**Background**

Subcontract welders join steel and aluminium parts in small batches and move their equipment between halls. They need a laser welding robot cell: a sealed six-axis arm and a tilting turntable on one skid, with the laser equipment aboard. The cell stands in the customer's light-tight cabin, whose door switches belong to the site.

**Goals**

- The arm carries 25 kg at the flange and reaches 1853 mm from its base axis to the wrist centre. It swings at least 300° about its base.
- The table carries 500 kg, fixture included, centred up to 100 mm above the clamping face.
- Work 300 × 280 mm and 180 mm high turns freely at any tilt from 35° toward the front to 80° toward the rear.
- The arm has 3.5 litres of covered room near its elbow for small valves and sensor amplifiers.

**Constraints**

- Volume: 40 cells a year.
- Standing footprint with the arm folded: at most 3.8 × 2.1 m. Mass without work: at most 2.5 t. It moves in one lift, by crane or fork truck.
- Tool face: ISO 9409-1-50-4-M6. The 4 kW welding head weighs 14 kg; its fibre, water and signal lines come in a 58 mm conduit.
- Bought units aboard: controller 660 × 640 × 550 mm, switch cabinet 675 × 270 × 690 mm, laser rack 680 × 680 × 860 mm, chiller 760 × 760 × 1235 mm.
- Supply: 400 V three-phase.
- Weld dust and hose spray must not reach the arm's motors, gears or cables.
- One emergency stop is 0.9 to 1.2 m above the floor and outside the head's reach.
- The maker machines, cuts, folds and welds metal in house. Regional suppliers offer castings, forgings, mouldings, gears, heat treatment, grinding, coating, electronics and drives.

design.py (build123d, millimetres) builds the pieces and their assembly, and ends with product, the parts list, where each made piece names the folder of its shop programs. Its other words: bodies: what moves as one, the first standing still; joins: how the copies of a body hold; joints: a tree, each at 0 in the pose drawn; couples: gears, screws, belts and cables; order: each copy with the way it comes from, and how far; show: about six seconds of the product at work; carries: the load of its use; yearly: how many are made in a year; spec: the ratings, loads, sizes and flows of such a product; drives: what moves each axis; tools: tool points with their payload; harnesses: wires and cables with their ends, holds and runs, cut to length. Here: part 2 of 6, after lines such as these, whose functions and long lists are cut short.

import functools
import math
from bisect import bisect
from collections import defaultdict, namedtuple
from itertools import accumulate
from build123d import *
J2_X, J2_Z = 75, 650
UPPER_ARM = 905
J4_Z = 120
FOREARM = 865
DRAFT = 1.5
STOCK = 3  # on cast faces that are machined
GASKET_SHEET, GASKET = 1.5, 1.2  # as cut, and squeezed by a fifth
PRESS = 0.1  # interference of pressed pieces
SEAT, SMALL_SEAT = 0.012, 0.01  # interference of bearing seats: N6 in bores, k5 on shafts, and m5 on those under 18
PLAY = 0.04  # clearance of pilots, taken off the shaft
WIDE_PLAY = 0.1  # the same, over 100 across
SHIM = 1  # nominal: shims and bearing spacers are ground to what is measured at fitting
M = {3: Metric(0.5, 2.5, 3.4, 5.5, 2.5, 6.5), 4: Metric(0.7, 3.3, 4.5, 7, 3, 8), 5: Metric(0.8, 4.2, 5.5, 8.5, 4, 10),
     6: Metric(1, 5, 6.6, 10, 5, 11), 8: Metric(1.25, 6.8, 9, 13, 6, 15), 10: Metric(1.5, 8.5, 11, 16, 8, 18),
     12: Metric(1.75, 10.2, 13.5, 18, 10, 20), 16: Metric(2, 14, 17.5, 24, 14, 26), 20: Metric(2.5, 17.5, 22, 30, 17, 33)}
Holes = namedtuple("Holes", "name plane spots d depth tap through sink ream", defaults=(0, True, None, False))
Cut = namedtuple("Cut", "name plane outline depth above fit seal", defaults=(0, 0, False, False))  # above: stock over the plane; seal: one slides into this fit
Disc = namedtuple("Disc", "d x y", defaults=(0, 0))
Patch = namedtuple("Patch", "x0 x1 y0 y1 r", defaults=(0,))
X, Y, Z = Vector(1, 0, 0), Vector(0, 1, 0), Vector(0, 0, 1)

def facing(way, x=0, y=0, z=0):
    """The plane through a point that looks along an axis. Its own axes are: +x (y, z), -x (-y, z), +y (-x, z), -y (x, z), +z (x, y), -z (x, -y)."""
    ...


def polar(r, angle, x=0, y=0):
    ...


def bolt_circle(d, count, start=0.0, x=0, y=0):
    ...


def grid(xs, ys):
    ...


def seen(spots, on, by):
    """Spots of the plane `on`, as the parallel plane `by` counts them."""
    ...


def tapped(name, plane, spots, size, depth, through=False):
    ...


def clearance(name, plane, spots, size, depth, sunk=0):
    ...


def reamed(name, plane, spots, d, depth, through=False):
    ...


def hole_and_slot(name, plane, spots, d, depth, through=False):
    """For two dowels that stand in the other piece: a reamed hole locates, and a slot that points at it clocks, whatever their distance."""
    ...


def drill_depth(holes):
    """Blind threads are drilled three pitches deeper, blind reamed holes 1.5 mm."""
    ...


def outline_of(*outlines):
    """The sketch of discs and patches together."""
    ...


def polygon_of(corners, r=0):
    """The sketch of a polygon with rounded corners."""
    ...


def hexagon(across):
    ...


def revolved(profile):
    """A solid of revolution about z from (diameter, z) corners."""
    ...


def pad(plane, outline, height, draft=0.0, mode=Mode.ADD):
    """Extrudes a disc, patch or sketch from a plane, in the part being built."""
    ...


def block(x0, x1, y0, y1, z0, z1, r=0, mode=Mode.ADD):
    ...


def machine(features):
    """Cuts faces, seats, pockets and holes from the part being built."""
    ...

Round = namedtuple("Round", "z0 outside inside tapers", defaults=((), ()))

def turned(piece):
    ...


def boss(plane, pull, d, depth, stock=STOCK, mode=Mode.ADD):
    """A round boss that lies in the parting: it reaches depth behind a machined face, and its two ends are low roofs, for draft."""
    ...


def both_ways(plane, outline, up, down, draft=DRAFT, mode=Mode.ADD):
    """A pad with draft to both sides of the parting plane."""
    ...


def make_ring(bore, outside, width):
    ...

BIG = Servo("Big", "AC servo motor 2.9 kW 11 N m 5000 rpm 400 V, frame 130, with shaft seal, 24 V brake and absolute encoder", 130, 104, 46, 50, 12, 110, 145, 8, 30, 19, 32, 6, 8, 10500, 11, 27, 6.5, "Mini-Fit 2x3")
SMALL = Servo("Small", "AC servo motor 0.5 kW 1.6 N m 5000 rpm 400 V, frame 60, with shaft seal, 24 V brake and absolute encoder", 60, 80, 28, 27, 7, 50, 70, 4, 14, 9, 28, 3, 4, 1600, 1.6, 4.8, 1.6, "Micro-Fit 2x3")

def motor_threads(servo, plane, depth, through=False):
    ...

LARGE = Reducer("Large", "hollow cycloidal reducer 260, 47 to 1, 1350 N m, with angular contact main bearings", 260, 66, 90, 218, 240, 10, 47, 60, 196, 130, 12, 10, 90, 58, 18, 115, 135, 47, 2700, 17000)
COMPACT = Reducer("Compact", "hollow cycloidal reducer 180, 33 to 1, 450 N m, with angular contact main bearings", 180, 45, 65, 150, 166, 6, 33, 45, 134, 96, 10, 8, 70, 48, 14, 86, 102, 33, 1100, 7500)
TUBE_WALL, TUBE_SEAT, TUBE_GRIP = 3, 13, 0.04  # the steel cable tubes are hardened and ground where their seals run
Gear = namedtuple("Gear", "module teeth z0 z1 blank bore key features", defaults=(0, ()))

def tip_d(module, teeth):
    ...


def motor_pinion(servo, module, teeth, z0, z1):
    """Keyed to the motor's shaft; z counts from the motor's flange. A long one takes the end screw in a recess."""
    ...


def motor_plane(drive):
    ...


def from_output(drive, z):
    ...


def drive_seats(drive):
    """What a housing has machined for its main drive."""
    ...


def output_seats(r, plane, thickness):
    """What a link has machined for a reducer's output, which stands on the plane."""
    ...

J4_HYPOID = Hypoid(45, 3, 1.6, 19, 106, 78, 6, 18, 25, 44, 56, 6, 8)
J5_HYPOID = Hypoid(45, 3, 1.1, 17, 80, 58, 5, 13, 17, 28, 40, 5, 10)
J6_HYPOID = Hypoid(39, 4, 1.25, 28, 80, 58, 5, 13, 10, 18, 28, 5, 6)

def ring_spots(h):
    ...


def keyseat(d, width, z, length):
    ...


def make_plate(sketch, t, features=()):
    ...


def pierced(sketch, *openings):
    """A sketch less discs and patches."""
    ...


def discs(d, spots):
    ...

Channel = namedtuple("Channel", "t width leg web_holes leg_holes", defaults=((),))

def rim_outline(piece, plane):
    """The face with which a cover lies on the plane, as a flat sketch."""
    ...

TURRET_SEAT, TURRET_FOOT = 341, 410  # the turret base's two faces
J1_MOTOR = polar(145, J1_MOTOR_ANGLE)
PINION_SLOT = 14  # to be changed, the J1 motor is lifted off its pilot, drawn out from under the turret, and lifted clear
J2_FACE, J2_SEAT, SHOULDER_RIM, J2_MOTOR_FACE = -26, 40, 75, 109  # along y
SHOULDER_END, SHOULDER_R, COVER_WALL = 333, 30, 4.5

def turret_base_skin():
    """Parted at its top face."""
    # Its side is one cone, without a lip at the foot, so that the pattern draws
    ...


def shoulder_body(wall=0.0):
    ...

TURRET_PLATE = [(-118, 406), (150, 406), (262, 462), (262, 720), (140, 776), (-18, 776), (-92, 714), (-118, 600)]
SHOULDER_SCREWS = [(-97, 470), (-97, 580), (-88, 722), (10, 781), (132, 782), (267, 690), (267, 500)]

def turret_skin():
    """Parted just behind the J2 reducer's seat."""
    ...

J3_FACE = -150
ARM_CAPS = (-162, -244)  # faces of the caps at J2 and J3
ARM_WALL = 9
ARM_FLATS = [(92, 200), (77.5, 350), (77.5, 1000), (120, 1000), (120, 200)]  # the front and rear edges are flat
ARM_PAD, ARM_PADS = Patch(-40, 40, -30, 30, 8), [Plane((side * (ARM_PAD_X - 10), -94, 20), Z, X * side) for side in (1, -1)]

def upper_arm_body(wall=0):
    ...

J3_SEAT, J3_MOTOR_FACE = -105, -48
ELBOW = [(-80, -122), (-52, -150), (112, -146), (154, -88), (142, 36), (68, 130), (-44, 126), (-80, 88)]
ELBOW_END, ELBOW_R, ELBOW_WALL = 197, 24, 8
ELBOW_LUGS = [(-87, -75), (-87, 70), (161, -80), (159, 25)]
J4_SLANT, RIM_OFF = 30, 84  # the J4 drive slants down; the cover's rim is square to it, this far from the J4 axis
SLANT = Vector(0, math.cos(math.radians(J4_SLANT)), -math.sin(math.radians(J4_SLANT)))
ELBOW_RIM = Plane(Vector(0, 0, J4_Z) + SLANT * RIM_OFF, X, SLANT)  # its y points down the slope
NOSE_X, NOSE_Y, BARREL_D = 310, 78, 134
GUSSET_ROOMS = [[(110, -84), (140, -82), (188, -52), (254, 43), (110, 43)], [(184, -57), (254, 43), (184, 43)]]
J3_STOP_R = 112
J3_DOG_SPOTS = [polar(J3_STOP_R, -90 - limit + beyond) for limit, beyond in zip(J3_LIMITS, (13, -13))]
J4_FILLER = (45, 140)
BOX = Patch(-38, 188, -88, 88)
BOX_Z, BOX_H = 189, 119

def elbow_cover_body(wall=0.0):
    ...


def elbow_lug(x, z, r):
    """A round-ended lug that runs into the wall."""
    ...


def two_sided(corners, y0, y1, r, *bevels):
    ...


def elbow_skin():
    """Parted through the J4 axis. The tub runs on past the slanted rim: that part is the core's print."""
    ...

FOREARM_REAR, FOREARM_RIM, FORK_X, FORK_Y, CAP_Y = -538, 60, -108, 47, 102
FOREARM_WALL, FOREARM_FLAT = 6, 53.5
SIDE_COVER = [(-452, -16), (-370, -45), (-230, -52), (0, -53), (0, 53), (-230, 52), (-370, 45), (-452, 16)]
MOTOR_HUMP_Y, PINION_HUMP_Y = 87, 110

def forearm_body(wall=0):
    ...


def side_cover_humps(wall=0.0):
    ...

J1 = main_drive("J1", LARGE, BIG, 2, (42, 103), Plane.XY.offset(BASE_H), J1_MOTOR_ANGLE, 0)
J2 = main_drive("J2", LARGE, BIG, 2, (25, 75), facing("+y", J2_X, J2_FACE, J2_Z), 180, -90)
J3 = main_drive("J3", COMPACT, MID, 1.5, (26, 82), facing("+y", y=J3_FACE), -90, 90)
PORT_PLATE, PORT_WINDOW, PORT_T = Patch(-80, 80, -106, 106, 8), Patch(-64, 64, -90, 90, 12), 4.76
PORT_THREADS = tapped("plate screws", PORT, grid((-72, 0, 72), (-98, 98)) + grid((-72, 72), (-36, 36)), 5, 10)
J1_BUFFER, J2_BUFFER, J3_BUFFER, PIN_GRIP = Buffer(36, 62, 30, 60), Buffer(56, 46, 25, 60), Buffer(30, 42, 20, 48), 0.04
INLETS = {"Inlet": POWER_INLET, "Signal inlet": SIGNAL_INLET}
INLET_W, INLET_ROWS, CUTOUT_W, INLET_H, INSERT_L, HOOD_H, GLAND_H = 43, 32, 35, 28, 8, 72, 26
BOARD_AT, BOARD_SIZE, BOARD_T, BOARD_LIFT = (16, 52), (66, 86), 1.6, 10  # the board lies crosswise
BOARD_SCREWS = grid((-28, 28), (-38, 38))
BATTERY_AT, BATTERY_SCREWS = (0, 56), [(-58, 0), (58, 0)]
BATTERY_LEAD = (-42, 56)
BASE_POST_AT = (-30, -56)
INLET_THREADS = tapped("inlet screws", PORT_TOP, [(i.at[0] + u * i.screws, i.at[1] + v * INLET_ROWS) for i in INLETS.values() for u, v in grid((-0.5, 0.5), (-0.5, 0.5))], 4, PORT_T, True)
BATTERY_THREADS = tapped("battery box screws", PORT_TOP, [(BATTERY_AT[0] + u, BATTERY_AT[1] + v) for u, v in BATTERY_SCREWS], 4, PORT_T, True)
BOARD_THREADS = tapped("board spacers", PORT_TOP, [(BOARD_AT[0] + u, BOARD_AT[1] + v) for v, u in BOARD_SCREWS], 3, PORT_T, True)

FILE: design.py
PORT_EARTH = tapped("earth screw", facing("-z"), [(-52, 48)], 4, PORT_T, True)
PORT_FEATURES = [INLET_THREADS, BATTERY_THREADS, BOARD_THREADS, PORT_EARTH]


def centred(length, width, r, x=0, y=0):
    return Patch(x - length / 2, x + length / 2, y - width / 2, y + width / 2, r)


def connector_plate_flat():
    inlets = [centred(inlet.cutout, CUTOUT_W, 3, *inlet.at) for inlet in INLETS.values()]
    return pierced(outline_of(PORT_PLATE), *discs(M[5].clear, PORT_THREADS.spots), *inlets, Disc(12, *BATTERY_LEAD), Disc(M[6].clear, *BASE_POST_AT))


def make_connector_plate():
    return make_plate(connector_plate_flat(), PORT_T, PORT_FEATURES)


def make_connector_gasket():
    return make_plate(pierced(outline_of(PORT_PLATE), PORT_WINDOW, *discs(M[5].clear, PORT_THREADS.spots)), GASKET_SHEET)


def make_inlet(inlet):
    """Bulkhead housing with its insert, which stands out behind the plate."""
    with BuildPart() as part:
        pad(Plane.XY, centred(inlet.flange, INLET_W, 4), 4)
        pad(Plane.XY, centred(inlet.hood, INLET_W, 5), INLET_H)
        pad(Plane.XY.offset(-INSERT_L), centred(inlet.cutout - 2, CUTOUT_W - 1, 3), INLET_H + 2 * INSERT_L)
        machine([clearance("screws", Plane.XY.offset(4), grid((-inlet.screws / 2, inlet.screws / 2), (-INLET_ROWS / 2, INLET_ROWS / 2)), 4, 4)])
    return part.part


def make_inlet_hood(inlet):
    """Latches on the inlet, with a gland on its top."""
    rim = Plane.XY.offset(INLET_H)
    with BuildPart() as part:
        pad(rim, centred(inlet.hood, INLET_W, 5), HOOD_H)
        fillet(part.edges().group_by(Axis.Z)[-1], 4)
        pad(rim, outline_of(*(centred(28, INLET_W + 12, 4, side * inlet.hood / 2) for side in (1, -1))), 18)  # the two levers, shut
        pad(rim, Disc(inlet.gland), HOOD_H + GLAND_H)
        pad(rim, centred(inlet.cutout - 2, CUTOUT_W - 1, 3), INSERT_L, mode=Mode.SUBTRACT)
    return part.part


def make_battery_box():
    with BuildPart() as part:
        block(-64, 64, -12, 12, 0, 4, 4)
        block(-53, 53, -32, 32, 0, 30, 5)
        block(-54, 54, -33, 33, 30, 34, 6)
        machine([clearance("screws", Plane.XY.offset(4), BATTERY_SCREWS, 4, 4)])
    return part.part


def make_distribution_board():
    w, h = BOARD_SIZE
    return make_plate(pierced(outline_of(Patch(-w / 2, w / 2, -h / 2, h / 2)), *discs(3.2, BOARD_SCREWS)), BOARD_T)


# ---------------------------------------------------------------- turret
# The turret is two castings, so that a three-axis mill reaches the J1 motor's seat
TURRET_TOP, TURRET_SOLE = Plane.XY.offset(TURRET_FOOT), facing("-z", z=TURRET_FOOT)
TURRET_SCREWS = [(-82, 44), (82, 44), (-92, -10), (92, -10), (-68, -62), (68, -62), (-24, -68), (24, -68)]
TURRET_DOWELS = [(-98, -66), (128, 10)]
TURRET_THREADS = tapped("foot screws", TURRET_SOLE, seen(TURRET_SCREWS, TURRET_TOP, TURRET_SOLE), 10, 17.5)
J1_DOG = tapped("stop dog", facing("-z", z=TURRET_SEAT), grid((-182,), (-50, -26, 26, 50)), 12, 28)
DOG_FLANGE, DOG_BLADE, DOG_H = Patch(-196, -169, -62, 62, 4), Patch(-192, -135, -7, 7, 3), 26
DOG_FEATURES = [clearance("screws", Plane.XY.offset(DOG_H), J1_DOG.spots, J1_DOG.tap, DOG_H)]
J1_NIPPLE = tapped("grease nipple", facing("+y", J1_MOTOR[0], J1_MOTOR[1] + 70, 368), [(0, 0)], 10, 10, True)
# Each spare thread: its place beside and before the J1 motor's axis, and its depth. The inner one stays blind in the pinion chamber's wall
PAD_SPARES = [tapped("equipment thread", facing("+y", J1_MOTOR[0] + beside, J1_MOTOR[1] + before, 400), [(0, 0)], 6, depth) for beside, before, depth in ((5, 74, 7), (38, 67, 9))]
TOOLING_HOLES = Holes("tooling holes", TURRET_TOP, [polar(143, angle) for angle in (20, 152, 230, 310)], M[8].core, TURRET_FOOT - TURRET_SEAT)  # it is screwed to the mill's table through them
J1_PLUG = tapped("grease plug", facing("+x", 153, 0, 378), [(0, 0)], 10, 10)
J1_VENT = tapped("grease outlet", TURRET_TOP, [(0, -98)], 10, LARGE.face - LARGE.ceiling, True)  # each main gear chamber has an inlet and an outlet
TURRET_CLAMPS = [tapped("conduit clamp", plane, [(0, 0)], 10, 16) for plane in (facing("+y", -134, 102, 394), facing("+z", -182, -84, TURRET_FOOT))]
TOOLING_SINKS = [Holes("room for the heads", face, seen(TOOLING_HOLES.spots, TURRET_TOP, face), 17, 7, through=False) for face in (TURRET_TOP, J1_DOG.plane)]
TURRET_BASE_FEATURES = [
    Cut("top", TURRET_TOP, Patch(-205, 165, -165, 225), above=STOCK),
    Cut("reducer face", from_output(J1, LARGE.seat), Patch(-205, 165, -165, 165), above=STOCK),
    *drive_seats(J1), J1_VENT, Cut("way out for the pinion", TURRET_TOP, Disc(tip_d(*J1.pinion[:2]) + 6, J1_MOTOR[0], J1_MOTOR[1] + PINION_SLOT), J1.pinion.z1 + 2),
    clearance("turret screws", TURRET_TOP, TURRET_SCREWS, 10, LARGE.face - LARGE.ceiling + STOCK),
    *(Cut("counterbore", from_output(J1, LARGE.ceiling), Disc(M[10].sink, *spot), 10) for spot in TURRET_THREADS.spots),
    reamed("dowels", TURRET_TOP, TURRET_DOWELS, 8, 10), Cut("clamp face", TURRET_CLAMPS[0].plane, Disc(22), above=4), *TURRET_CLAMPS, J1_DOG,
    Cut("plug face", J1_PLUG.plane, Disc(22), above=4), J1_PLUG, Holes("grease way", J1_PLUG.plane, [(0, 0)], 6, 48),
    Cut("nipple face", J1_NIPPLE.plane, Disc(20), above=4), J1_NIPPLE,
    *(Cut("spot face", spare.plane, Disc(13), above=10) for spare in PAD_SPARES), *PAD_SPARES]


def make_turret_base():
    with BuildPart() as part:
        add(turret_base_skin())
        machine([*TURRET_BASE_FEATURES, TOOLING_HOLES])
        machine(TOOLING_SINKS)
    return part.part


def dog_outline():
    with BuildSketch() as sketch:
        add(outline_of(DOG_FLANGE, DOG_BLADE))
        fillet([v for v in sketch.vertices() if math.dist((v.X, abs(v.Y)), (DOG_FLANGE.x1, DOG_BLADE.y1)) < 0.1], J1_BUFFER.d / 2 + 1)
    return sketch.sketch


def make_j1_dog():
    """Its blade meets the buffer 40 above the base, so that the pin bends and doesn't shear."""
    return make_plate(dog_outline(), DOG_H, DOG_FEATURES)


def make_grease_nipple():
    """Angled, M10; the nipple points along x."""
    with BuildPart() as part:
        pad(Plane.XY, Disc(10), -8)
        pad(Plane.XY, hexagon(14), 8)
        pad(Plane.XY, Disc(13), 26)
        add(facing("+x", z=18).location * revolved([(0, 0), (11, 0), (11, 20), (5, 24), (6.5, 28), (4, 31), (0, 31)]))
    return part.part


SHOULDER_FACE, J2_GEARS = facing("+y", y=SHOULDER_RIM), facing("+y", y=J2_MOTOR_FACE)
SHOULDER_THREADS = tapped("cover screws", SHOULDER_FACE, [(-x, z) for x, z in SHOULDER_SCREWS], 5, 11)
TURRET_POST = tapped("harness post", SHOULDER_FACE, [(-128, 522)], 6, 12)
J2_PLUG = tapped("grease plugs", J2_GEARS, [(-45, 700), (-18, 640)], 10, LARGE.face - LARGE.ceiling, True)
EYE_THREAD = tapped("eyebolt", facing("+z", 132, 51, 791), [(0, 0)], 8, 15)  # lifts the turret in assembly; the whole arm is slung
TURRET_SPARES = tapped("equipment threads", facing("-x", TURRET_PLATE[0][0]), grid((-52,), (480, 542)), 8, 12)
TURRET_FEATURES = [
    Cut("eyebolt face", EYE_THREAD.plane, Disc(26), above=4), EYE_THREAD,
    Cut("reducer face", from_output(J2, LARGE.seat), Disc(LARGE.d + 8), above=STOCK),
    Cut("motor face", J2_GEARS, Patch(-250, 20, 555, 745), above=STOCK),
    *drive_seats(J2), SHOULDER_THREADS, TURRET_POST, J2_PLUG,
    Cut("sole", TURRET_SOLE, Patch(-125, 175, -85, 95), above=4),
    Cut("cable way", TURRET_SOLE, Disc(56), 30), TURRET_THREADS,
    *hole_and_slot("dowel", TURRET_SOLE, seen(TURRET_DOWELS, TURRET_TOP, TURRET_SOLE), 8, 11)]


def shoulder_chamber():
    """The outline of the J2 gear chamber, which stands on the face for the cover."""
    chamber = (Disc(182, -J2_X, J2_Z), Patch(-J2_X - 168, -J2_X - 28, J2_Z - 68, J2_Z + 68, 24))
    with BuildSketch() as land:
        add(outline_of(*chamber))
        fillet([v for v in land.vertices() if abs(math.dist((v.X, v.Y), (-J2_X, J2_Z)) - 91) < 0.1 and v.X < -J2_X], 12)
    return land.sketch


def turret_room():
    # The harness's way from the J1 axis to the room under the cover
    mouth = facing("-y", y=SHOULDER_RIM + STOCK)
    with BuildPart() as part:
        pad(mouth, polygon_of([(-76, 435), (96, 435), (36, 492), (-76, 492)], 10), 146, DRAFT)
        pad(mouth, Patch(0, 172, 436, 495, 16), 84, DRAFT)
    return part.part


def make_turret():
    land = outline_of(Patch(-310, 150, 380, 825)) - shoulder_chamber()
    with BuildPart() as part:
        add(turret_skin())
        add(turret_room(), mode=Mode.SUBTRACT)
        machine([Cut("cover face", SHOULDER_FACE, land, above=STOCK), *TURRET_FEATURES, TURRET_SPARES])
    return part.part


SHOULDER_SEAT, LUG_T = facing("-y", y=SHOULDER_RIM + GASKET), 9
MOTOR_WAY, COLLAR_HALF, COLLAR_T = 69, 71, 10  # a foam collar round the J1 motor's flange closes the cover's underside
SHOULDER_COVER_FEATURES = [
    Cut("rim", SHOULDER_SEAT, Patch(-115, 285, 405, 800), above=STOCK),
    clearance("screws", SHOULDER_SEAT, SHOULDER_SCREWS, 5, LUG_T),
    Cut("way for the J1 motor", facing("-z", z=TURRET_FOOT), Patch(J1_MOTOR[0] - MOTOR_WAY, J1_MOTOR[0] + MOTOR_WAY, -J1_MOTOR[1] - MOTOR_WAY, -46, 22), 18)]


@functools.cache
def shoulder_cover_skin():
    rim = facing("+y", y=SHOULDER_RIM + GASKET - STOCK)
    with BuildPart() as part:
        add(shoulder_body())
        split(bisect_by=rim)
        for x, z in SHOULDER_SCREWS:
            pad(rim, Disc(24, -x, z), LUG_T + STOCK, 3)
    return part.part


@functools.cache
def make_shoulder_cover():
    with BuildPart() as part:
        add(shoulder_cover_skin())
        add(shoulder_body(COVER_WALL), mode=Mode.SUBTRACT)
        machine(SHOULDER_COVER_FEATURES)
    return part.part


def make_shoulder_gasket():
    return make_plate(rim_outline(make_shoulder_cover(), SHOULDER_SEAT), GASKET_SHEET)


def make_motor_collar():
    """Cover and turret squeeze it by a third."""
    half = BIG.frame / 2
    back = -half - 1.5 * (J1_MOTOR[1] - half - SHOULDER_RIM)
    outside = outline_of(Patch(-COLLAR_HALF, COLLAR_HALF, back, COLLAR_HALF, 24), Patch(-COLLAR_HALF, COLLAR_HALF, back, 0, 1))
    return make_plate(pierced(outside, Patch(-half, half, -half, half, BIG.frame / 7)), COLLAR_T)


# ---------------------------------------------------------------- upper arm
# A hub: the reducer, its face, the floor's thickness, the cap's face, and the diameters of boss, opening and cap
Hub = namedtuple("Hub", "reducer face floor cap boss opening cap_d")
HUBS = [Hub(LARGE, facing("+y", y=J2_FACE), 20, facing("-y", y=ARM_CAPS[0]), 212, 156, 188),
        Hub(COMPACT, facing("+y", y=J3_FACE, z=UPPER_ARM), 16, facing("-y", y=ARM_CAPS[1], z=UPPER_ARM), 146, 118, 148)]
# A cap's flange is screwed down on the metal. An O-ring on its spigot seals in the bore: it is squeezed by a quarter, and fills 70% of its groove
CAP_T, CAP_SPIGOT, CAP_CORD = 4, 6.5, 2
CAP_GROOVE_Z, CAP_GROOVE_W, CAP_GROOVE_DEEP = -5, 3, 1.5
STOP_RIB = 12  # ties each buffer's boss to the arm's front and rear walls
CORE_HOLES = [(-47, 312), (-86, 498), (-127, 686)]  # where the core was held (y, z)
CORE_HOLE_D, CORE_PLUG_D, CORE_PLUG_SUNK = 36, 44, 6
CORE_PLUG = Round(-7, [(CORE_HOLE_D + PRESS, 0), (CORE_PLUG_D, 5)], [(28, -1), (0, 5)])
J2_STOP = Cut("J2 buffer seat", facing("+y", y=-34, z=228), Disc(J2_BUFFER.pin), J2_BUFFER.deep + 1, fit=True)
STOP_SCREW = tapped("screw beside the buffer", facing("+y", 44, -39, 228), [(0, 0)], 10, 15)  # shuts the thread for a stop block that narrows J2's range
ARM_PANEL = [(-42, 537), (0, 535), (42, 537), (42, 648), (0, 650), (-42, 648)]  # stands 1.5 proud, between the upper core plugs
ARM_CLAMP = tapped("conduit clamp", facing("-y", y=-254, z=696), [(0, 0)], 10, 15)
J3_STOP = Cut("J3 buffer seat", facing("+y", y=J3_FACE, z=UPPER_ARM - J3_STOP_R), Disc(J3_BUFFER.pin), J3_BUFFER.deep + 1, fit=True)


def cap_threads(hub):
    return tapped("cap screws", hub.cap, bolt_circle(hub.opening + 16, 6), 5, 10)


def hub_floor(hub):
    return hub.cap.offset(hub.cap.origin.Y - hub.face.origin.Y + hub.floor)


def hub_post(hub):
    return tapped("harness post", hub_floor(hub), [(0, (hub.opening / 2 - 9) * (-1 if hub.face.origin.Z else 1))], 6, 11)


def hub_features(hub):
    return [Cut("reducer face", hub.face, Disc(hub.boss + 12), above=6), *output_seats(hub.reducer, hub.face, hub.floor),
            Cut("cap face", hub.cap, Disc(hub.cap_d + 6), above=16),
            Cut("opening", hub.cap, Disc(hub.opening), 30, fit=True, seal=True), Cut("floor", hub_floor(hub), Disc(hub.opening - 1), above=6), cap_threads(hub), hub_post(hub)]


def core_hole(y, z):
    return facing("+y", y=y - CORE_PLUG_SUNK, z=z)


ARM_EARTH = tapped("earth screw", hub_floor(HUBS[0]), [polar(71, 54)], 4, 9)
UPPER_ARM_FEATURES = [
    *hub_features(HUBS[0]), *hub_features(HUBS[1]), ARM_EARTH,
    *(Cut("plug face", core_hole(*at), Disc(CORE_PLUG_D + 6), above=14) for at in CORE_HOLES),
    *(Cut("plug seat", core_hole(*at), Disc(CORE_HOLE_D), 14, fit=True) for at in CORE_HOLES),
    Cut("J2 buffer face", J2_STOP.plane, Disc(62), above=4), J2_STOP, Cut("J3 buffer face", J3_STOP.plane, Disc(42), above=4), J3_STOP,
    Cut("screw face", STOP_SCREW.plane, Disc(20), above=5), STOP_SCREW, Cut("clamp face", ARM_CLAMP.plane, Disc(32), above=4), ARM_CLAMP]


@functools.cache
def upper_arm_skin():
    with BuildPart() as panel:
        add(Pos(0, 1.5, 0) * upper_arm_body())
        pad(facing("-y"), polygon_of(ARM_PANEL), 150, mode=Mode.INTERSECT)
    with BuildPart() as part:
        add([upper_arm_body(), panel.part])
        for side, foot in zip((1, -1), ARM_PADS):
            pad(facing("-y"), polygon_of([(side * x, z) for x, z in ARM_FLATS]), 300, mode=Mode.SUBTRACT)
            pad(foot, ARM_PAD, 10, 10)
        for hub in HUBS:
            boss(hub.face, X, hub.boss, 36)
            boss(hub.cap, X, hub.cap_d + 2, 44)
        boss(J2_STOP.plane, X, 58, 14)
        boss(J3_STOP.plane, X, 38, 14)
        boss(ARM_CLAMP.plane, X, 28, 8)
    return part.part


@functools.cache
def upper_arm_room():
    with BuildPart() as part:
        add(upper_arm_body(ARM_WALL))
        for foot in ARM_PADS:
            pad(foot.offset(-ARM_WALL), ARM_PAD, 10, 30)  # keeps the wall even behind the flats
        for hub in HUBS:
            boss(hub.face, X, hub.opening + 4, hub.floor + 2, mode=Mode.SUBTRACT)
            boss(hub.cap, X, hub.cap_d - 2, 19, mode=Mode.SUBTRACT)
        boss(HUBS[1].cap, X, HUBS[1].cap_d + 20, 7, 16, Mode.SUBTRACT)  # the wall round the sunk cap
        for at in CORE_HOLES:
            boss(core_hole(*at), X, CORE_PLUG_D + 18, 12, 14, Mode.SUBTRACT)
        for stop in (J2_STOP, J3_STOP):
            boss(stop.plane, X, stop.outline.d + 20, stop.depth + 5, mode=Mode.SUBTRACT)
            rib = Patch(-stop.depth, 20, -STOP_RIB / 2, STOP_RIB / 2, 5)
            both_ways(facing("+x", *stop.plane.origin), rib, 100, 100, -1, Mode.SUBTRACT)
        for thread in (STOP_SCREW, ARM_CLAMP):
            boss(thread.plane, X, 26, drill_depth(thread) + 7, mode=Mode.SUBTRACT)
    return part.part


def make_upper_arm():
    with BuildPart() as part:
        add(upper_arm_skin())
        add(upper_arm_room(), mode=Mode.SUBTRACT)
        machine(UPPER_ARM_FEATURES)
    return part.part


def cap_blank(d, bore):
    return Round(-CAP_SPIGOT, [(bore - WIDE_PLAY, 0), (d, CAP_T)], [(bore - 12, 0), (0, CAP_T)])


def cap_ring(bore):
    """The bore and cord of a cap's O-ring."""
    return round(bore - 2 * CAP_GROOVE_DEEP), CAP_CORD


def cap_holes(threads):
    return clearance("screws", Plane.XY.offset(CAP_T), threads.spots, threads.tap, CAP_T)


def make_cap(d, bore, threads):
    with BuildPart() as part:
        add(turned(cap_blank(d, bore)))
        add(Pos(0, 0, CAP_GROOVE_Z) * make_ring(cap_ring(bore)[0], d, CAP_GROOVE_W), mode=Mode.SUBTRACT)
        machine([cap_holes(threads)])
    return part.part


def make_shoulder_cap():
    return make_cap(HUBS[0].cap_d, HUBS[0].opening, cap_threads(HUBS[0]))


def make_elbow_cap():
    return make_cap(HUBS[1].cap_d, HUBS[1].opening, cap_threads(HUBS[1]))


# ---------------------------------------------------------------- elbow and J4
J4_AXIS = facing("+x", z=J4_Z)  # the J4 pieces' z is the elbow's x; all inside the barrel
J4_BEARING, J4_SEAL, J4_REAR_SEAL, J4_PINION_BEARING = (70, 100, 16), (80, 100, 10), (40, 48, 4), (17, 40, 13.25)
J4_JOURNAL, J4_SEAT, J4_PINION_SEAT = J4_BEARING[0] + SEAT, J4_BEARING[1] - SEAT, J4_PINION_BEARING[1] - SEAT
J4_WAIST = J4_BEARING[0] - 0.1  # the front bearing slides over it
J4_RING_X, J4_BEARINGS_X = 58, (65, 294)
J4_WALL, J4_SEAL_X = (12, 24), 15  # the oil bath's rear wall, and the shoulder in it that backs the seal on the cable tube
QUILL_D, QUILL_FLANGE, QUILL_SEAT = 112, 12, 60
QUILL_THREADS = tapped("quill screws", J4_AXIS.offset(NOSE_X), bolt_circle(124, 8, 22.5), 6, 14.5)
# Quill and shaft are both of steel, so that warmth leaves the bearings' preload as the shim has set it.
QUILL = Round(64, [(108, NOSE_X - QUILL_SEAT), (QUILL_D - WIDE_PLAY, NOSE_X), (136, NOSE_X + QUILL_FLANGE)], [(J4_SEAT, 81), (94, 294), (J4_SEAT, NOSE_X + QUILL_FLANGE)])
QUILL_FEATURES = [clearance("screws", Plane.XY.offset(NOSE_X + QUILL_FLANGE), QUILL_THREADS.spots, 6, QUILL_FLANGE)]
J4_BORE, J4_PILOT_L = 42, 4
J4_SHAFT_END = FOREARM + FOREARM_REAR + J4_PILOT_L
J4_COLLAR = J4_SEAL[0] - PLAY  # the seal's track and the forearm's pilot
J4_TUBE_SEAT, FOREARM_CIRCLE = 44, 58
J4_SHAFT = Round(62, [(J4_JOURNAL, 83), (J4_WAIST, 292), (J4_JOURNAL, NOSE_X), (J4_COLLAR, J4_SHAFT_END)], [(J4_TUBE_SEAT, 81), (J4_BORE, J4_SHAFT_END)])
J4_TUBE_X = J4_WALL[0] - 2
J4_TUBE = Round(J4_TUBE_X, [(J4_REAR_SEAL[0], J4_SHAFT.z0), (J4_TUBE_SEAT + TUBE_GRIP, 80)], [(J4_REAR_SEAL[0] - 2 * TUBE_WALL, 80)], [J4_TUBE_X])
FOREARM_THREADS = tapped("forearm screws", Plane.XY.offset(J4_SHAFT_END), bolt_circle(FOREARM_CIRCLE, 8, 22.5), 8, 18)
FOREARM_DOWELS = reamed("forearm dowels", FOREARM_THREADS.plane, bolt_circle(FOREARM_CIRCLE, 2), 6, 10)
J4_RING_THREADS = tapped("ring screws", facing("-z", z=J4_SHAFT.z0), ring_spots(J4_HYPOID), 6, 12)
J4_SHAFT_FEATURES = [FOREARM_THREADS, FOREARM_DOWELS, J4_RING_THREADS]
J4_RING_HUB = Round(J4_RING_X + SHIM - J4_BEARINGS_X[0], [(79, 1)], [(J4_BEARING[0], J4_RING_X + SHIM - J4_SHAFT.z0), (J4_HYPOID.bore, 1)])

# The pinion runs in two tapered roller bearings, back to back. J4's peak of 216 N m puts 7.1 kN across and 5.7 kN along the front one.
SMALL_PINION = motor_pinion(SMALL, 1, 20, 20, 30)
J4_CONES_Z = (83, 120)
J4_WHEEL = Gear(1, 88, 71, 79, Round(60, [(32, 71), (90, 79), (30, J4_CONES_Z[0])], [(20, J4_CONES_Z[0])]), 20, 6)
J4_SPACER = Round(J4_CONES_Z[0] + J4_PINION_BEARING[2], [(23, J4_CONES_Z[1])], [(17.1, J4_CONES_Z[1])])
J4_PINION_AT = (J4_RING_X - J4_HYPOID.height, J4_HYPOID.offset)  # in the plane of the rim
J4_MOTOR_ANGLE = 40
J4_UNIT = ELBOW_RIM.location * Pos(*J4_PINION_AT) * Rot(0, 0, J4_MOTOR_ANGLE)  # the drive housing: z along the pinion, x toward the motor
J4_APART = J4_WHEEL.module * (J4_WHEEL.teeth + SMALL_PINION.teeth) / 2

J4_PLATE_D, J4_PLATE_T, J4_BOSS_D, J4_BOSS_H, J4_END_COVER = 118, 16, 47, 70, (40, 7)
J4_SCREW_R = 52.5
J4_SCREWS = [polar(J4_SCREW_R, angle) for angle in range(60, 360, 60)]
J4_DOWELS = [polar(J4_SCREW_R, angle) for angle in (90, 270)]
J4_MOTOR = Plane((J4_APART, 0, J4_PLATE_T))
J4_MOTOR_THREADS = motor_threads(SMALL, J4_MOTOR, 9)
J4_HOUSING_THREADS = tapped("drive housing screws", Plane(J4_UNIT), J4_SCREWS, 6, 16)
J4_HOUSING_FEATURES = [
    Cut("pinion way", facing("-z"), Disc(33), J4_CONES_Z[1] - RIM_OFF + 1), Cut("inner bearing seat", facing("-z"), Disc(J4_PINION_SEAT), J4_SPACER.z0 - RIM_OFF, fit=True),
    Cut("outer bearing seat", Plane.XY.offset(J4_BOSS_H), Disc(J4_PINION_SEAT), RIM_OFF + J4_BOSS_H - J4_CONES_Z[1], fit=True),
    Cut("way for the motor's pinion", J4_MOTOR, Disc(26), J4_PLATE_T), Cut("motor pilot", J4_MOTOR, Disc(SMALL.pilot), 3, fit=True), J4_MOTOR_THREADS,
    clearance("screws", facing("-z"), J4_SCREWS, 6, J4_PLATE_T), *hole_and_slot("dowel", facing("-z"), J4_DOWELS, 6, 7)]


def j4_housing_outline(grown=0):
    with BuildSketch() as sketch:
        add(outline_of(Disc(J4_PLATE_D + 2 * grown), Patch(0, J4_APART + 31 + grown, -31 - grown, 31 + grown, 9)))
        fillet([v for v in sketch.vertices() if 40 < v.X < J4_APART and abs(v.Y) > 1], 11)
    return sketch.sketch


def make_j4_housing():
    with BuildPart() as part:
        extrude(j4_housing_outline(), J4_PLATE_T)
        pad(Plane.XY, Disc(J4_BOSS_D), J4_BOSS_H)
        machine(J4_HOUSING_FEATURES)
    return part.part


def on_rim(x, z):
    """Where a place of the elbow's outline lies in the plane of the rim."""
    return x, (z - ELBOW_RIM.origin.Z) / ELBOW_RIM.y_dir.Z


ELBOW_THREADS = tapped("cover screws", ELBOW_RIM, [on_rim(x, z - 2) for x, z in ELBOW_LUGS], 5, 9)
BOX_POSTS = tapped("box spacers", Plane.XY.offset(BOX_Z), [(44, 0), (170, 0)], 6, 12, True)
BRACKET_SCREWS = [(222, 188), (222, 112), (296, 188), (296, 150)]
BRACKET_THREADS = [tapped("bracket screws", facing(way, y=side * NOSE_Y), [(-side * x, z) for x, z in BRACKET_SCREWS], 6, 9) for way, side in (("+y", 1), ("-y", -1))]
WASHER_SCREW = (256, 191)  # a fifth screw, on a wide washer
WASHER_THREADS = [t._replace(spots=[(-side * WASHER_SCREW[0], WASHER_SCREW[1])], depth=11) for t, side in zip(BRACKET_THREADS, (1, -1))]
J3_DOG = Round(-J3_BUFFER.deep, [(J3_BUFFER.pin + PIN_GRIP, J3_BUFFER.height)])
J3_DOG_SEATS = [Cut("dog seat", facing("-y", x, J3_SEAT, z), Disc(J3_BUFFER.pin), J3_BUFFER.deep, fit=True) for x, z in J3_DOG_SPOTS]
ELBOW_PLUGS = [tapped("J4 oil drain", facing("+y", 182, 64, J4_Z - 12), [(0, 0)], 10, 10, True),
               tapped("J4 oil filler", facing("-y", J4_FILLER[0], -BARREL_D / 2, J4_FILLER[1]), [(0, 0)], 10, 15, True),
               tapped("J3 grease plug", facing("-x", -91, -74, 0), [(0, 0)], 10, 27, True),
               tapped("J3 grease outlet", facing("+y", -46, J3_MOTOR_FACE - 4, -12), [(0, 0)], 10, 12, True)]
AIR_PORT = tapped("purge air port", facing("+y", 206, 48, 26), [(0, 0)], 10, 11, True)
AIR_OUTLET = tapped("purge air outlet", facing("+y", 198, 48, -14), [(0, 0)], 10, 13, True)
ELBOW_POST = tapped("harness post", facing("+y", -50, J3_MOTOR_FACE - 4, 58), [(0, 0)], 6, 12)
J4_SEAL_SEAT = Cut("rear seal seat", J4_AXIS.offset(J4_WALL[1]), Disc(J4_REAR_SEAL[1]), J4_WALL[1] - J4_SEAL_X, fit=True, seal=True)
J4_TUBE_WAY = Cut("way for the cable tube", J4_SEAL_SEAT.plane, Disc(J4_REAR_SEAL[0] + 3), J4_WALL[1] - J4_WALL[0] + 1)
ELBOW_FEATURES = [
    Cut("reducer face", facing("-y", y=J3_SEAT), Patch(-100, 135, -145, 135), above=STOCK),
    Cut("motor face", motor_plane(J3), Patch(-52, 52, -52, 52, 10), above=STOCK),
    *drive_seats(J3), *J3_DOG_SEATS, Cut("post face", ELBOW_POST.plane, Disc(25), above=2), ELBOW_POST,
    Cut("nose", J4_AXIS.offset(NOSE_X), Patch(-85, 85, -80, 90), above=6),
    Cut("quill seat", J4_AXIS.offset(NOSE_X), Disc(QUILL_D), QUILL_SEAT + 8, fit=True), QUILL_THREADS, J4_TUBE_WAY, J4_SEAL_SEAT,
    Cut("wheel chamber", Plane(J4_UNIT), Disc(93), 15), Cut("motor pinion chamber", Plane(J4_UNIT), Disc(28, J4_APART), 21),
    Cut("room for the hub", Plane(J4_UNIT), Disc(35), 26), Cut("pinion way", Plane(J4_UNIT), Disc(28), 42),
    J4_HOUSING_THREADS, reamed("dowels", Plane(J4_UNIT), J4_DOWELS, 6, 6), ELBOW_THREADS,
    Cut("box pad", Plane.XY.offset(BOX_Z), Patch(10, 192, -40, 40, 10), above=STOCK), BOX_POSTS, *BRACKET_THREADS, *WASHER_THREADS,
    *(Cut("plug face", plug.plane, Disc(20), above=5) for plug in ELBOW_PLUGS), *ELBOW_PLUGS, AIR_PORT, AIR_OUTLET]
ELBOW_RIM_FACE = Cut("rim", ELBOW_RIM, Patch(-115, 174, -85, 290, 10), above=STOCK)


def elbow_print(stock):
    """What the tub's skin has beyond the rim."""
    with BuildPart() as part:
        pad(ELBOW_RIM.offset(stock), ELBOW_RIM_FACE.outline, 200)
    return part.part


@functools.cache
def elbow_room():
    (back, front), cored = J4_WALL, J4_TUBE_WAY.outline.d - STOCK
    with BuildSketch() as inside:
        add(polygon_of(ELBOW, ELBOW_R))
        offset(amount=-ELBOW_WALL)
    with BuildPart() as part:
        both_ways(facing("-y"), inside.sketch, 3 - J3_MOTOR_FACE, 120)
        add([two_sided(GUSSET_ROOMS[0], -49, 36, 8, (ELBOW_RIM.offset(-18).origin, SLANT)), two_sided(GUSSET_ROOMS[1], -47, 38, 10)])
        pad(motor_plane(J3).offset(-4), Patch(-51, 51, -51, 51, 10), 4 + STOCK, DRAFT, Mode.SUBTRACT)
        add(J4_AXIS.location * revolved([(0, back), (BARREL_D - 20, back), (BARREL_D - 1, front), (BARREL_D - 1, 176), (0, 176)]), mode=Mode.SUBTRACT)
        pad(Plane(J4_UNIT).offset(-27), j4_housing_outline(2), 40, mode=Mode.SUBTRACT)  # shelf for the J4 drive
        pad(Plane(J4_UNIT), Disc(46), -46, mode=Mode.SUBTRACT)  # wall round its pinion
        add(J4_AXIS.location * revolved([(0, -14), (64, -13), (100, back), (cored, back), (cored, front), (108, front), (118, front + 5), (118, NOSE_X - QUILL_SEAT - 6),
                                         (QUILL_D - 2 * STOCK, NOSE_X - QUILL_SEAT), (QUILL_D - 2 * STOCK, NOSE_X + 10), (0, NOSE_X + 10)]))
    return part.part


def make_elbow_housing():
    with BuildPart() as part:
        add(elbow_skin())
        add(elbow_print(0), mode=Mode.SUBTRACT)
        add(elbow_room(), mode=Mode.SUBTRACT)
        machine(ELBOW_FEATURES)
    return part.part


ELBOW_SEAT = Plane(ELBOW_RIM.location * facing("-z", z=GASKET).location)
ELBOW_LUG_T, ELBOW_PRINT_Y = 7, -90
ELBOW_COVER_FEATURES = [Cut("rim", ELBOW_SEAT, Patch(-105, 180, -275, 70), above=STOCK),
                        clearance("screws", ELBOW_SEAT, seen(ELBOW_THREADS.spots, ELBOW_RIM, ELBOW_SEAT), 5, ELBOW_LUG_T)]


@functools.cache
def elbow_cover_skin():
    """Runs on below the rim: that part is the core's print."""
    with BuildPart() as lugs:
        for x, z in ELBOW_LUGS:
            pad(facing("+y", y=ELBOW_PRINT_Y), elbow_lug(-x, z - 4, 13.5), 200, DRAFT)
        split(bisect_by=ELBOW_SEAT.offset(-ELBOW_LUG_T))
    with BuildPart() as part:
        add(elbow_cover_body())
        split(bisect_by=facing("+y", y=ELBOW_PRINT_Y))
        add(lugs.part)
    return part.part


@functools.cache
def make_elbow_cover():
    with BuildPart() as part:
        add(elbow_cover_skin())
        split(bisect_by=ELBOW_SEAT.offset(STOCK), keep=Keep.BOTTOM)
        add(elbow_cover_body(COVER_WALL), mode=Mode.SUBTRACT)
        machine(ELBOW_COVER_FEATURES)
    return part.part


def make_elbow_gasket():
    return make_plate(rim_outline(make_elbow_cover(), ELBOW_SEAT), GASKET_SHEET)


# The box above the elbow: a tray with the two ends, and a hood with the two sides. The bracket straddles the nose.
BOX_T, BOX_POST_L, BOX_MID = 1.9, 115, (BOX.x0 + BOX.x1) / 2
BOX_INSIDE = BOX.y1 - BOX_T - 0.3
BOX_TRAY = Channel(BOX_T, BOX.x1 - BOX.x0, [(-BOX_INSIDE, 0), (BOX_INSIDE, 0), (BOX_INSIDE, BOX_POST_L), (-BOX_INSIDE, BOX_POST_L)],
                   discs(M[6].clear, [(0, BOX_MID - x) for x, y in BOX_POSTS.spots]))
BOX_HOOD = Channel(BOX_T, BOX.y1 - BOX.y0, [(BOX.x0, 0), (BOX.x1, 0), (BOX.x1, BOX_H), (BOX.x0, BOX_H)], discs(M[6].clear, BOX_POSTS.spots))
BAND_X = (156, BOX.x1)  # a band laps the hood's front end
BOX_BAND = Channel(BOX_T, BOX_HOOD.width + 2 * BOX_T + 0.4, [(BAND_X[0], 0), (BAND_X[1], 0), (BAND_X[1], BOX_H + BOX_T), (BAND_X[0], BOX_H + BOX_T)], BOX_HOOD.web_holes[1:])
BRACKET_T, BRACKET_TOP, BRACKET_CLAMP = 4.76, 236, (236, 0)
BRACKET = Channel(BRACKET_T, 2 * (NOSE_Y + BRACKET_T), [(196, 0), (314, 0), (314, 92), (262, 140), (208, 140), (196, 110)], [Disc(M[10].clear, *BRACKET_CLAMP)],
                  discs(7, [(x, BRACKET_TOP - z) for x, z in (*BRACKET_SCREWS, WASHER_SCREW)]))
BRACKET_RIB, BRACKET_RIB_X = [(0, 102), (22, 108), (14, 150), (22, 190), (22, 226), (0, 226)], 209  # out from the near leg, and up

# ---------------------------------------------------------------- forearm
J5_BEARING, J5_SEAL, TAPER_BEARING, LAY_BEARING = (60, 78, 10), (55, 65, 4), (15, 35, 11.75), (8, 16, 5)
TAPER_JOURNAL, TAPER_SEAT = TAPER_BEARING[0] + SMALL_SEAT, TAPER_BEARING[1] - SEAT
EAR_SHOULDER = 51
EAR_SEAT, J5_SHIM_Y = FOREARM_RIM - EAR_SHOULDER, EAR_SHOULDER + J5_BEARING[2]
FOREARM_GRIP = 14
FOREARM_FLOOR = FOREARM_REAR + J4_PILOT_L + FOREARM_GRIP
# The shaft screws bear on a steel ring, which spreads their 8 x 30 kN over a back-faced seat at 105 MPa. Two dowels clock the forearm and carry the ring.
# A long driver reaches them through the fork's wall and the neck
NECK_WAY, NECK_ROOM, NECK_L, PRESSURE_RING_D, PRESSURE_RING_T = 44, 82, 120, 74, 5
PRESSURE_RING = Round(0, [(PRESSURE_RING_D, PRESSURE_RING_T)], [(NECK_WAY, PRESSURE_RING_T)])
PRESSURE_RING_FEATURES = [clearance("screws", Plane.XY.offset(PRESSURE_RING_T), FOREARM_THREADS.spots, 8, PRESSURE_RING_T),
                          Holes("dowels", Plane.XY.offset(PRESSURE_RING_T), FOREARM_DOWELS.spots, FOREARM_DOWELS.d + 0.3, PRESSURE_RING_T)]
PRESSURE_SEAT = Cut("seat for the pressure ring", facing("+x", FOREARM_FLOOR), Disc(PRESSURE_RING_D + 1), above=STOCK + 1)
FORK_WALL_X = FORK_X - 8
# One oil bath, shut off from the motors' room: the rings' chambers in the far ear and the side cover, the gear block and the wrist body
RING_Y, BULKHEAD_X, SPIGOT_D, TIP_X = 92, -57, 25, 46  # the rings' backs; the chambers' rear walls, and the gear block's spigots in them
J5_AT = (RING_Y - J5_HYPOID.height, J5_HYPOID.offset)  # the pinions' axes, at -y and z
J6_AT = (J6_HYPOID.height - RING_Y, -J6_HYPOID.offset)
SPIGOT_BORE = reamed("spigot bore", facing("+x", TIP_X, -J5_AT[0], J5_AT[1]), [(0, 0)], SPIGOT_D, TIP_X - BULKHEAD_X, True)  # reamed through the ear's tip, where a cover closes it
OPENING_EDGE = [(-430, 15), (-402, 26.5), (-352, 34), (-300, 35), (-280, 39.5), (-190, 39.5), (-175, 36), (FORK_WALL_X, 36)]
OPENING = [(x, -z) for x, z in OPENING_EDGE] + OPENING_EDGE[::-1]
SIDE_FACE, FAR_CAP, NEAR_CAP = facing("+y", y=FOREARM_RIM), facing("-y", y=-CAP_Y), facing("+y", y=CAP_Y)
SIDE_SCREWS = [(-442, 0), *grid((-385,), (-34, 34)), *grid((-318,), (-43, 43)), *grid((-260,), (-45.5, 45.5)), *grid((-92,), (-47.5, 47.5))]
SIDE_THREADS = tapped("cover screws", SIDE_FACE, [(-x, z) for x, z in SIDE_SCREWS], 4, 12)
CAP_D, CAP_HOLE, CAP_SCREWS = 104, 82, bolt_circle(93, 4, 45)
FAR_CAP_THREADS = tapped("cap screws", FAR_CAP, CAP_SCREWS, 4, 8)
NEAR_CAP_THREADS = tapped("cap screws", SIDE_FACE, CAP_SCREWS, 4, 14, True)  # they go through the side cover, and clamp its wrist end
BLOCK_SEAT, BLOCK_LUG_T, BLOCK_SHELF, BLOCK_SLIDE, LUG_HALF, LUG_SCREW_Z = 46, 8, 12, 94, 47, 41.5
BLOCK_SCREWS = grid((-146.5, -124.5), (-LUG_SCREW_Z, LUG_SCREW_Z))
BLOCK_THREADS = tapped("gear block screws", facing("+y", y=BLOCK_SEAT), [(-x, z) for x, z in BLOCK_SCREWS], 6, BLOCK_SHELF + 2, True)
BLOCK_DOWEL = reamed("gear block dowel", BLOCK_THREADS.plane, [(135.5, LUG_SCREW_Z)], 6, 8)  # with the far spigot, it locates the block
FOREARM_END = facing("-x", FOREARM_REAR)
DRIVER_WAYS = Holes("ways for the driver", facing("+x", FORK_X + 2), FOREARM_THREADS.spots, 16, 12)  # to the shaft screws; end covers close them
WRIST_DRAIN = tapped("oil drain", facing("+x", TIP_X, -70, -16), [(0, 0)], 10, 12, True)
FOREARM_SPARES = tapped("equipment threads", Plane.XY.offset(FOREARM_FLAT), [(-168 - 66 * k, 39) for k in range(4)], 6, 6)
FOREARM_PLUG = tapped("port for the leak test", facing("+y", -464, FOREARM_RIM - 1), [(0, 0)], 10, 19, True)
FOREARM_FEATURES = [
    Cut("cover face", SIDE_FACE, Patch(-60, 500, -58, 58), above=4),
    Cut("gear block seat", SIDE_FACE, Patch(-FORK_WALL_X - 1, 251, -LUG_HALF - 0.5, LUG_HALF + 0.5, 4), FOREARM_RIM - BLOCK_SEAT), BLOCK_THREADS, BLOCK_DOWEL, SIDE_THREADS,
    Cut("room for the near nose", SIDE_FACE, Patch(-BULKHEAD_X, 124, J6_AT[1] - 20, J6_AT[1] + 20, 4), 2.5), NEAR_CAP_THREADS,
    Cut("plug face", FOREARM_PLUG.plane, Disc(18), above=1), FOREARM_PLUG,
    Cut("cap face", FAR_CAP, Disc(CAP_D + 3), above=8), Cut("ring chamber", FAR_CAP, Disc(CAP_HOLE), CAP_Y - FOREARM_RIM, fit=True, seal=True), FAR_CAP_THREADS,
    *(seat for ear in (SIDE_FACE, facing("-y", y=-FOREARM_RIM)) for seat in (
        Cut("bearing seat", ear, Disc(J5_BEARING[1] - SEAT), EAR_SEAT, fit=True), Cut("seal seat", ear.offset(-EAR_SEAT), Disc(J5_SEAL[1]), 7, fit=True))),
    Cut("rear face", FOREARM_END, Disc(120), above=4), Cut("shaft pilot", FOREARM_END, Disc(J4_SEAL[0]), J4_PILOT_L, fit=True),
    Cut("cable way", FOREARM_END.offset(-J4_PILOT_L), Disc(NECK_WAY), FOREARM_GRIP + STOCK + 1),
    clearance("shaft screws", FOREARM_END.offset(-J4_PILOT_L), FOREARM_THREADS.spots, 8, FOREARM_GRIP + STOCK),
    *hole_and_slot("shaft dowel", FOREARM_END.offset(-J4_PILOT_L), FOREARM_DOWELS.spots, FOREARM_DOWELS.d, FOREARM_GRIP + STOCK, True),
    Cut("spot face", SPIGOT_BORE.plane, Disc(SPIGOT_D + 2), above=10), SPIGOT_BORE, DRIVER_WAYS, Cut("plug face", WRIST_DRAIN.plane, Disc(18), above=10), WRIST_DRAIN]


def roof(y, out):
    """A slab beyond y (out 1) or short of it (-1), whose face has draft to both sides of z = 0."""
    lean = 80 * math.tan(math.radians(DRAFT))
    with BuildPart() as part:
        pad(facing("+x", -600), polygon_of([(y, 0), (y - out * lean, 80), (out * 200, 80), (out * 200, -80), (y - out * lean, -80)]), 700)
    return part.part


@functools.cache
def forearm_skin():
    with BuildPart() as part:
        add(forearm_body())
        block(-600, 100, -200, 200, -FOREARM_FLAT, FOREARM_FLAT, mode=Mode.INTERSECT)
        add(roof(FOREARM_RIM + STOCK + 0.5, 1), mode=Mode.SUBTRACT)
        both_ways(Plane.XY, Patch(FORK_X, 120, 1 - FORK_Y, FORK_Y - 1, 16), 70, 70, -DRAFT, Mode.SUBTRACT)
        boss(FAR_CAP, Z, CAP_D + 1, 36)
        boss(FOREARM_END, Z, 104, 12)
    return part.part


@functools.cache
def forearm_room():
    with BuildPart() as part:
        add(forearm_body(FOREARM_WALL))
        add(roof(BLOCK_SEAT - BLOCK_SHELF, 1), mode=Mode.SUBTRACT)
        both_ways(Plane.XY, Patch(FORK_WALL_X + 1, 120, -FORK_Y - 9, 100, 3), 70, 70, -1, Mode.SUBTRACT)
        pad(PRESSURE_SEAT.plane, Disc(NECK_ROOM), NECK_L)
        block(FOREARM_FLOOR + STOCK, BULKHEAD_X, -200, 200, -80, 80, mode=Mode.INTERSECT)
        pad(SPIGOT_BORE.plane.offset(BULKHEAD_X - TIP_X), Disc(SPIGOT_D + 3), 4, 30)  # lead-in for the O-ring
        pad(facing("-y", y=FOREARM_RIM + 8), polygon_of(OPENING, 1.5), 40)
    return part.part


def make_forearm():
    with BuildPart() as part:
        add(forearm_skin())
        add(forearm_room(), mode=Mode.SUBTRACT)
        machine([*FOREARM_FEATURES, PRESSURE_SEAT, FOREARM_SPARES])
    return part.part


SIDE_SEAT, SIDE_FLANGE = facing("-y", y=FOREARM_RIM + GASKET), 6
SIDE_COVER_H = CAP_Y - FOREARM_RIM - GASKET
HUMP_THREADS = tapped("equipment threads", facing("+y", y=PINION_HUMP_Y), grid((76, 138), (-26, 26)), 4, 4, True)  # screws shut them
SIDE_COVER_FEATURES = [
    Cut("rim", SIDE_SEAT, Patch(-458, 58, -58, 58), above=STOCK), clearance("screws", SIDE_SEAT, SIDE_SCREWS, 4, SIDE_FLANGE),
    Cut("cap face", NEAR_CAP, Disc(CAP_D + 3), above=8), Cut("ring chamber", NEAR_CAP, Disc(CAP_HOLE), SIDE_COVER_H + 0.5, fit=True, seal=True),
    clearance("cap screws", SIDE_SEAT, CAP_SCREWS, 4, SIDE_COVER_H), HUMP_THREADS]
SADDLE_W, SADDLE_T, SADDLE_SQUEEZE = 33, 9.53, 0.5  # a rubber saddle on the near spigot shuts the notch in the cover's bulkhead


def saddle_outline(grown=0.0, foot=0.0):
    """About the J6 pinion's axis, with +x toward the ear."""
    half = SADDLE_W / 2 + grown
    return outline_of(Disc(2 * half), Patch(0, -J6_AT[0] - FOREARM_RIM + foot, -half, half))


def make_saddle_seal():
    return make_plate(pierced(saddle_outline(SADDLE_SQUEEZE, SADDLE_SQUEEZE), Disc(SPIGOT_D - 2 * SADDLE_SQUEEZE)), SADDLE_T)


@functools.cache
def side_cover_skin():
    rim = facing("+y", y=FOREARM_RIM + GASKET - STOCK)
    with BuildPart() as part:
        add(side_cover_humps())
        split(bisect_by=rim)
        pad(rim, polygon_of([(-x, z) for x, z in SIDE_COVER], 10), SIDE_FLANGE + STOCK, 3)
        pad(facing("+y", y=MOTOR_HUMP_Y - 1), Patch(180, 280, -4, 4, 3), 5, 8)  # rib
        pad(rim, Disc(CAP_D + 4), NEAR_CAP.origin.Y - rim.origin.Y + 2, DRAFT)
    return part.part


def side_cover_room():
    with BuildPart() as part:
        add(side_cover_humps(4))
        block(BULKHEAD_X, 0, 0, 120, -50, 50, mode=Mode.SUBTRACT)
        block(BULKHEAD_X - 6, 0, CAP_Y - 1.5, 120, -50, 50, mode=Mode.SUBTRACT)
        pad(facing("-x", -20, -J6_AT[0], J6_AT[1]), saddle_outline(foot=30), -BULKHEAD_X - 20)
        pad(facing("+y", y=30), Disc(CAP_HOLE - STOCK), CAP_Y - 34, DRAFT)
    return part.part


@functools.cache
def make_side_cover():
    with BuildPart() as part:
        add(side_cover_skin())
        add(side_cover_room(), mode=Mode.SUBTRACT)
        machine(SIDE_COVER_FEATURES)
    return part.part


def make_side_gasket():
    return make_plate(rim_outline(make_side_cover(), SIDE_SEAT), GASKET_SHEET)


# ---------------------------------------------------------------- wrist gear block
# Its z runs back along the forearm from the wrist centre; its x is the forearm's -y, its y the forearm's z.
GEARBOX = facing("-x")
SPIGOT_Z, NOSE_Z, CUP_Z, BLOCK_Z, FLOOR_Z, PLATE_Z, MOTORS_Z = 43, 58, 61, 118, 127, 153, 171
BLOCK_HALF, BLOCK_HIGH, BLOCK_BULGE, NOSE_HALF = 104, 35, 42, 20.5
# Each pinion runs between two tapered roller bearings, face to face, which a shim behind the rear cup preloads.
# The block is of iron and the plate of steel. They grow with warmth as the pinions do, so it changes neither that preload nor the cups' fit.
# J5's peak of 140 N m puts 4.3 kN across and 5.4 kN along the front one.
WRIST_WHEEL = Gear(1, 42, 10, 18, Round(0, [(26, 10), (44, 18), (23, 20)], [(15, 20)]), 15, 5)
LAY_WHEEL = Gear(1, 40, 142, 150, Round(140, [(15.5, 142), (42, 150), (15.5, PLATE_Z - SHIM)], [(10, PLATE_Z - SHIM)]), 10, 3)
SPIGOT_RING, SPIGOT_GROOVE = (22, 2), (45, 2.5)  # the O-ring's bore and cord; its groove's place and width


def next_shaft(at, wheel, y):
    """The shaft whose pinion meshes with the wheel at `at`, toward the middle, at height y."""
    apart = wheel.module * (wheel.teeth + SMALL_PINION.teeth) / 2
    return at[0] - math.copysign(math.sqrt(apart ** 2 - (y - at[1]) ** 2), at[0]), y


LAY_AT = next_shaft(J5_AT, WRIST_WHEEL, -4)
WRIST_MOTORS = [next_shaft(LAY_AT, LAY_WHEEL, 0), next_shaft(J6_AT, WRIST_WHEEL, 0)]
WRIST_MOTOR_SEATS = [Plane(Pos(*at, MOTORS_Z) * Rot(0, 0, spin)) for at, spin in zip(WRIST_MOTORS, (0, 12))]  # J6's screws straddle its pinion's bearing
# The layshaft's bearings are pressed on it on the bench. Their outer rings slide into H7 seats, between whose floors the spacer sets the end play
LAY_KEY, LAY_JOURNAL, LAY_SEAT = (10, 3, 146, 10), LAY_BEARING[0] + SMALL_SEAT, LAY_BEARING[1]
LAYSHAFT = Gear(1, 20, 128, 138, Round(122, [(LAY_JOURNAL, FLOOR_Z), (10.5, 128), (22, 138), (15, LAY_WHEEL.blank.z0), (10, 151.8), (LAY_JOURNAL, 158)]), 0, 0, [keyseat(*LAY_KEY)])
PINION_SPACER = Round(139, [(19, PLATE_Z)], [(15.1, PLATE_Z)])
BLOCK_BACK, BLOCK_FLOOR, PLATE_BACK, PLATE_FRONT = Plane.XY.offset(PLATE_Z), Plane.XY.offset(FLOOR_Z), Plane.XY.offset(MOTORS_Z), facing("-z", z=PLATE_Z)
PLATE_THREADS = tapped("plate screws", BLOCK_BACK, [(-95, 24), (-10, 22), (-10, -26), (41, 28), (78, -27), (96, -11)], 5, 14)
PLATE_DOWELS, PLATE_GRIP = [(95, -26), (-70, 29)], 12.5
BLOCK_LUGS = Patch(-BLOCK_SEAT - BLOCK_LUG_T, -BLOCK_SEAT, -LUG_HALF, LUG_HALF)
LUG_FACE = facing("-x", BLOCK_LUGS.x0)
BLOCK_FEATURES = [
    *(Cut("wheel chamber", BLOCK_BACK, Disc(45, *at), PLATE_Z - FLOOR_Z) for at in (J5_AT, LAY_AT, J6_AT)),
    *(Cut("pinion chamber", BLOCK_BACK, Disc(26, *at), PLATE_Z - FLOOR_Z) for at in WRIST_MOTORS),
    *(cut for at in (J5_AT, J6_AT) for cut in (
        Cut("pinion way", BLOCK_FLOOR, Disc(TAPER_SEAT, *at), FLOOR_Z - CUP_Z, fit=True), Cut("relief", Plane.XY.offset(CUP_Z), Disc(29, *at), 1))),
    Cut("layshaft bearing seat", BLOCK_FLOOR, Disc(LAY_SEAT, *LAY_AT), 5, fit=True), Cut("relief", BLOCK_FLOOR.offset(-5), Disc(13.5, *LAY_AT), 1),
    PLATE_THREADS, reamed("dowels", BLOCK_BACK, PLATE_DOWELS, 4, 7),
    Holes("ways through the spigots", facing("-z", z=SPIGOT_Z), [(x, -y) for x, y in (J5_AT, J6_AT)], 17, CUP_Z - SPIGOT_Z),
    clearance("screws", LUG_FACE, [(z, -x) for x, z in BLOCK_SCREWS], 6, BLOCK_LUG_T), reamed("dowel", LUG_FACE, [(-z, x) for x, z in BLOCK_DOWEL.spots], 6, BLOCK_LUG_T, True)]
BLOCK_OUTLINE = [(-BLOCK_HALF, -BLOCK_HIGH), (BLOCK_HALF, -BLOCK_HIGH), (BLOCK_HALF, 30), (92, BLOCK_BULGE), (62, BLOCK_BULGE), (50, BLOCK_HIGH), (-BLOCK_HALF, BLOCK_HIGH)]
BLOCK_NOSES = [Patch(x - NOSE_HALF, x + NOSE_HALF, y - NOSE_HALF, y + NOSE_HALF, 12) for x, y in (J5_AT, J6_AT)]


def motor_plate_outline():
    return polygon_of(BLOCK_OUTLINE, 11)


def gear_block_outline():
    with BuildSketch() as sketch:
        add([motor_plate_outline(), outline_of(BLOCK_LUGS)])
        add(outline_of(*discs(11, grid((BLOCK_LUGS.x0 - 5.5, BLOCK_LUGS.x1 + 5.5), (-BLOCK_HIGH, BLOCK_HIGH)))), mode=Mode.SUBTRACT)  # run-outs for the cutter
    return sketch.sketch


def make_gear_block():
    with BuildPart() as part:
        pad(Plane.XY.offset(BLOCK_Z), gear_block_outline(), PLATE_Z - BLOCK_Z)
        pad(Plane.XY.offset(NOSE_Z), outline_of(*BLOCK_NOSES), BLOCK_Z - NOSE_Z)
        pad(Plane.XY.offset(SPIGOT_Z), outline_of(*discs(SPIGOT_D - PLAY, (J5_AT, J6_AT))), NOSE_Z - SPIGOT_Z)
        add(Pos(*J5_AT, SPIGOT_GROOVE[0]) * make_ring(SPIGOT_RING[0], SPIGOT_D + 1, SPIGOT_GROOVE[1]), mode=Mode.SUBTRACT)
        machine(BLOCK_FEATURES)
    return part.part


WRIST_MOTOR_THREADS = [motor_threads(SMALL, seat, 9) for seat in WRIST_MOTOR_SEATS]
WRIST_POST = tapped("harness post", PLATE_BACK, [(80, -12)], 6, 11)
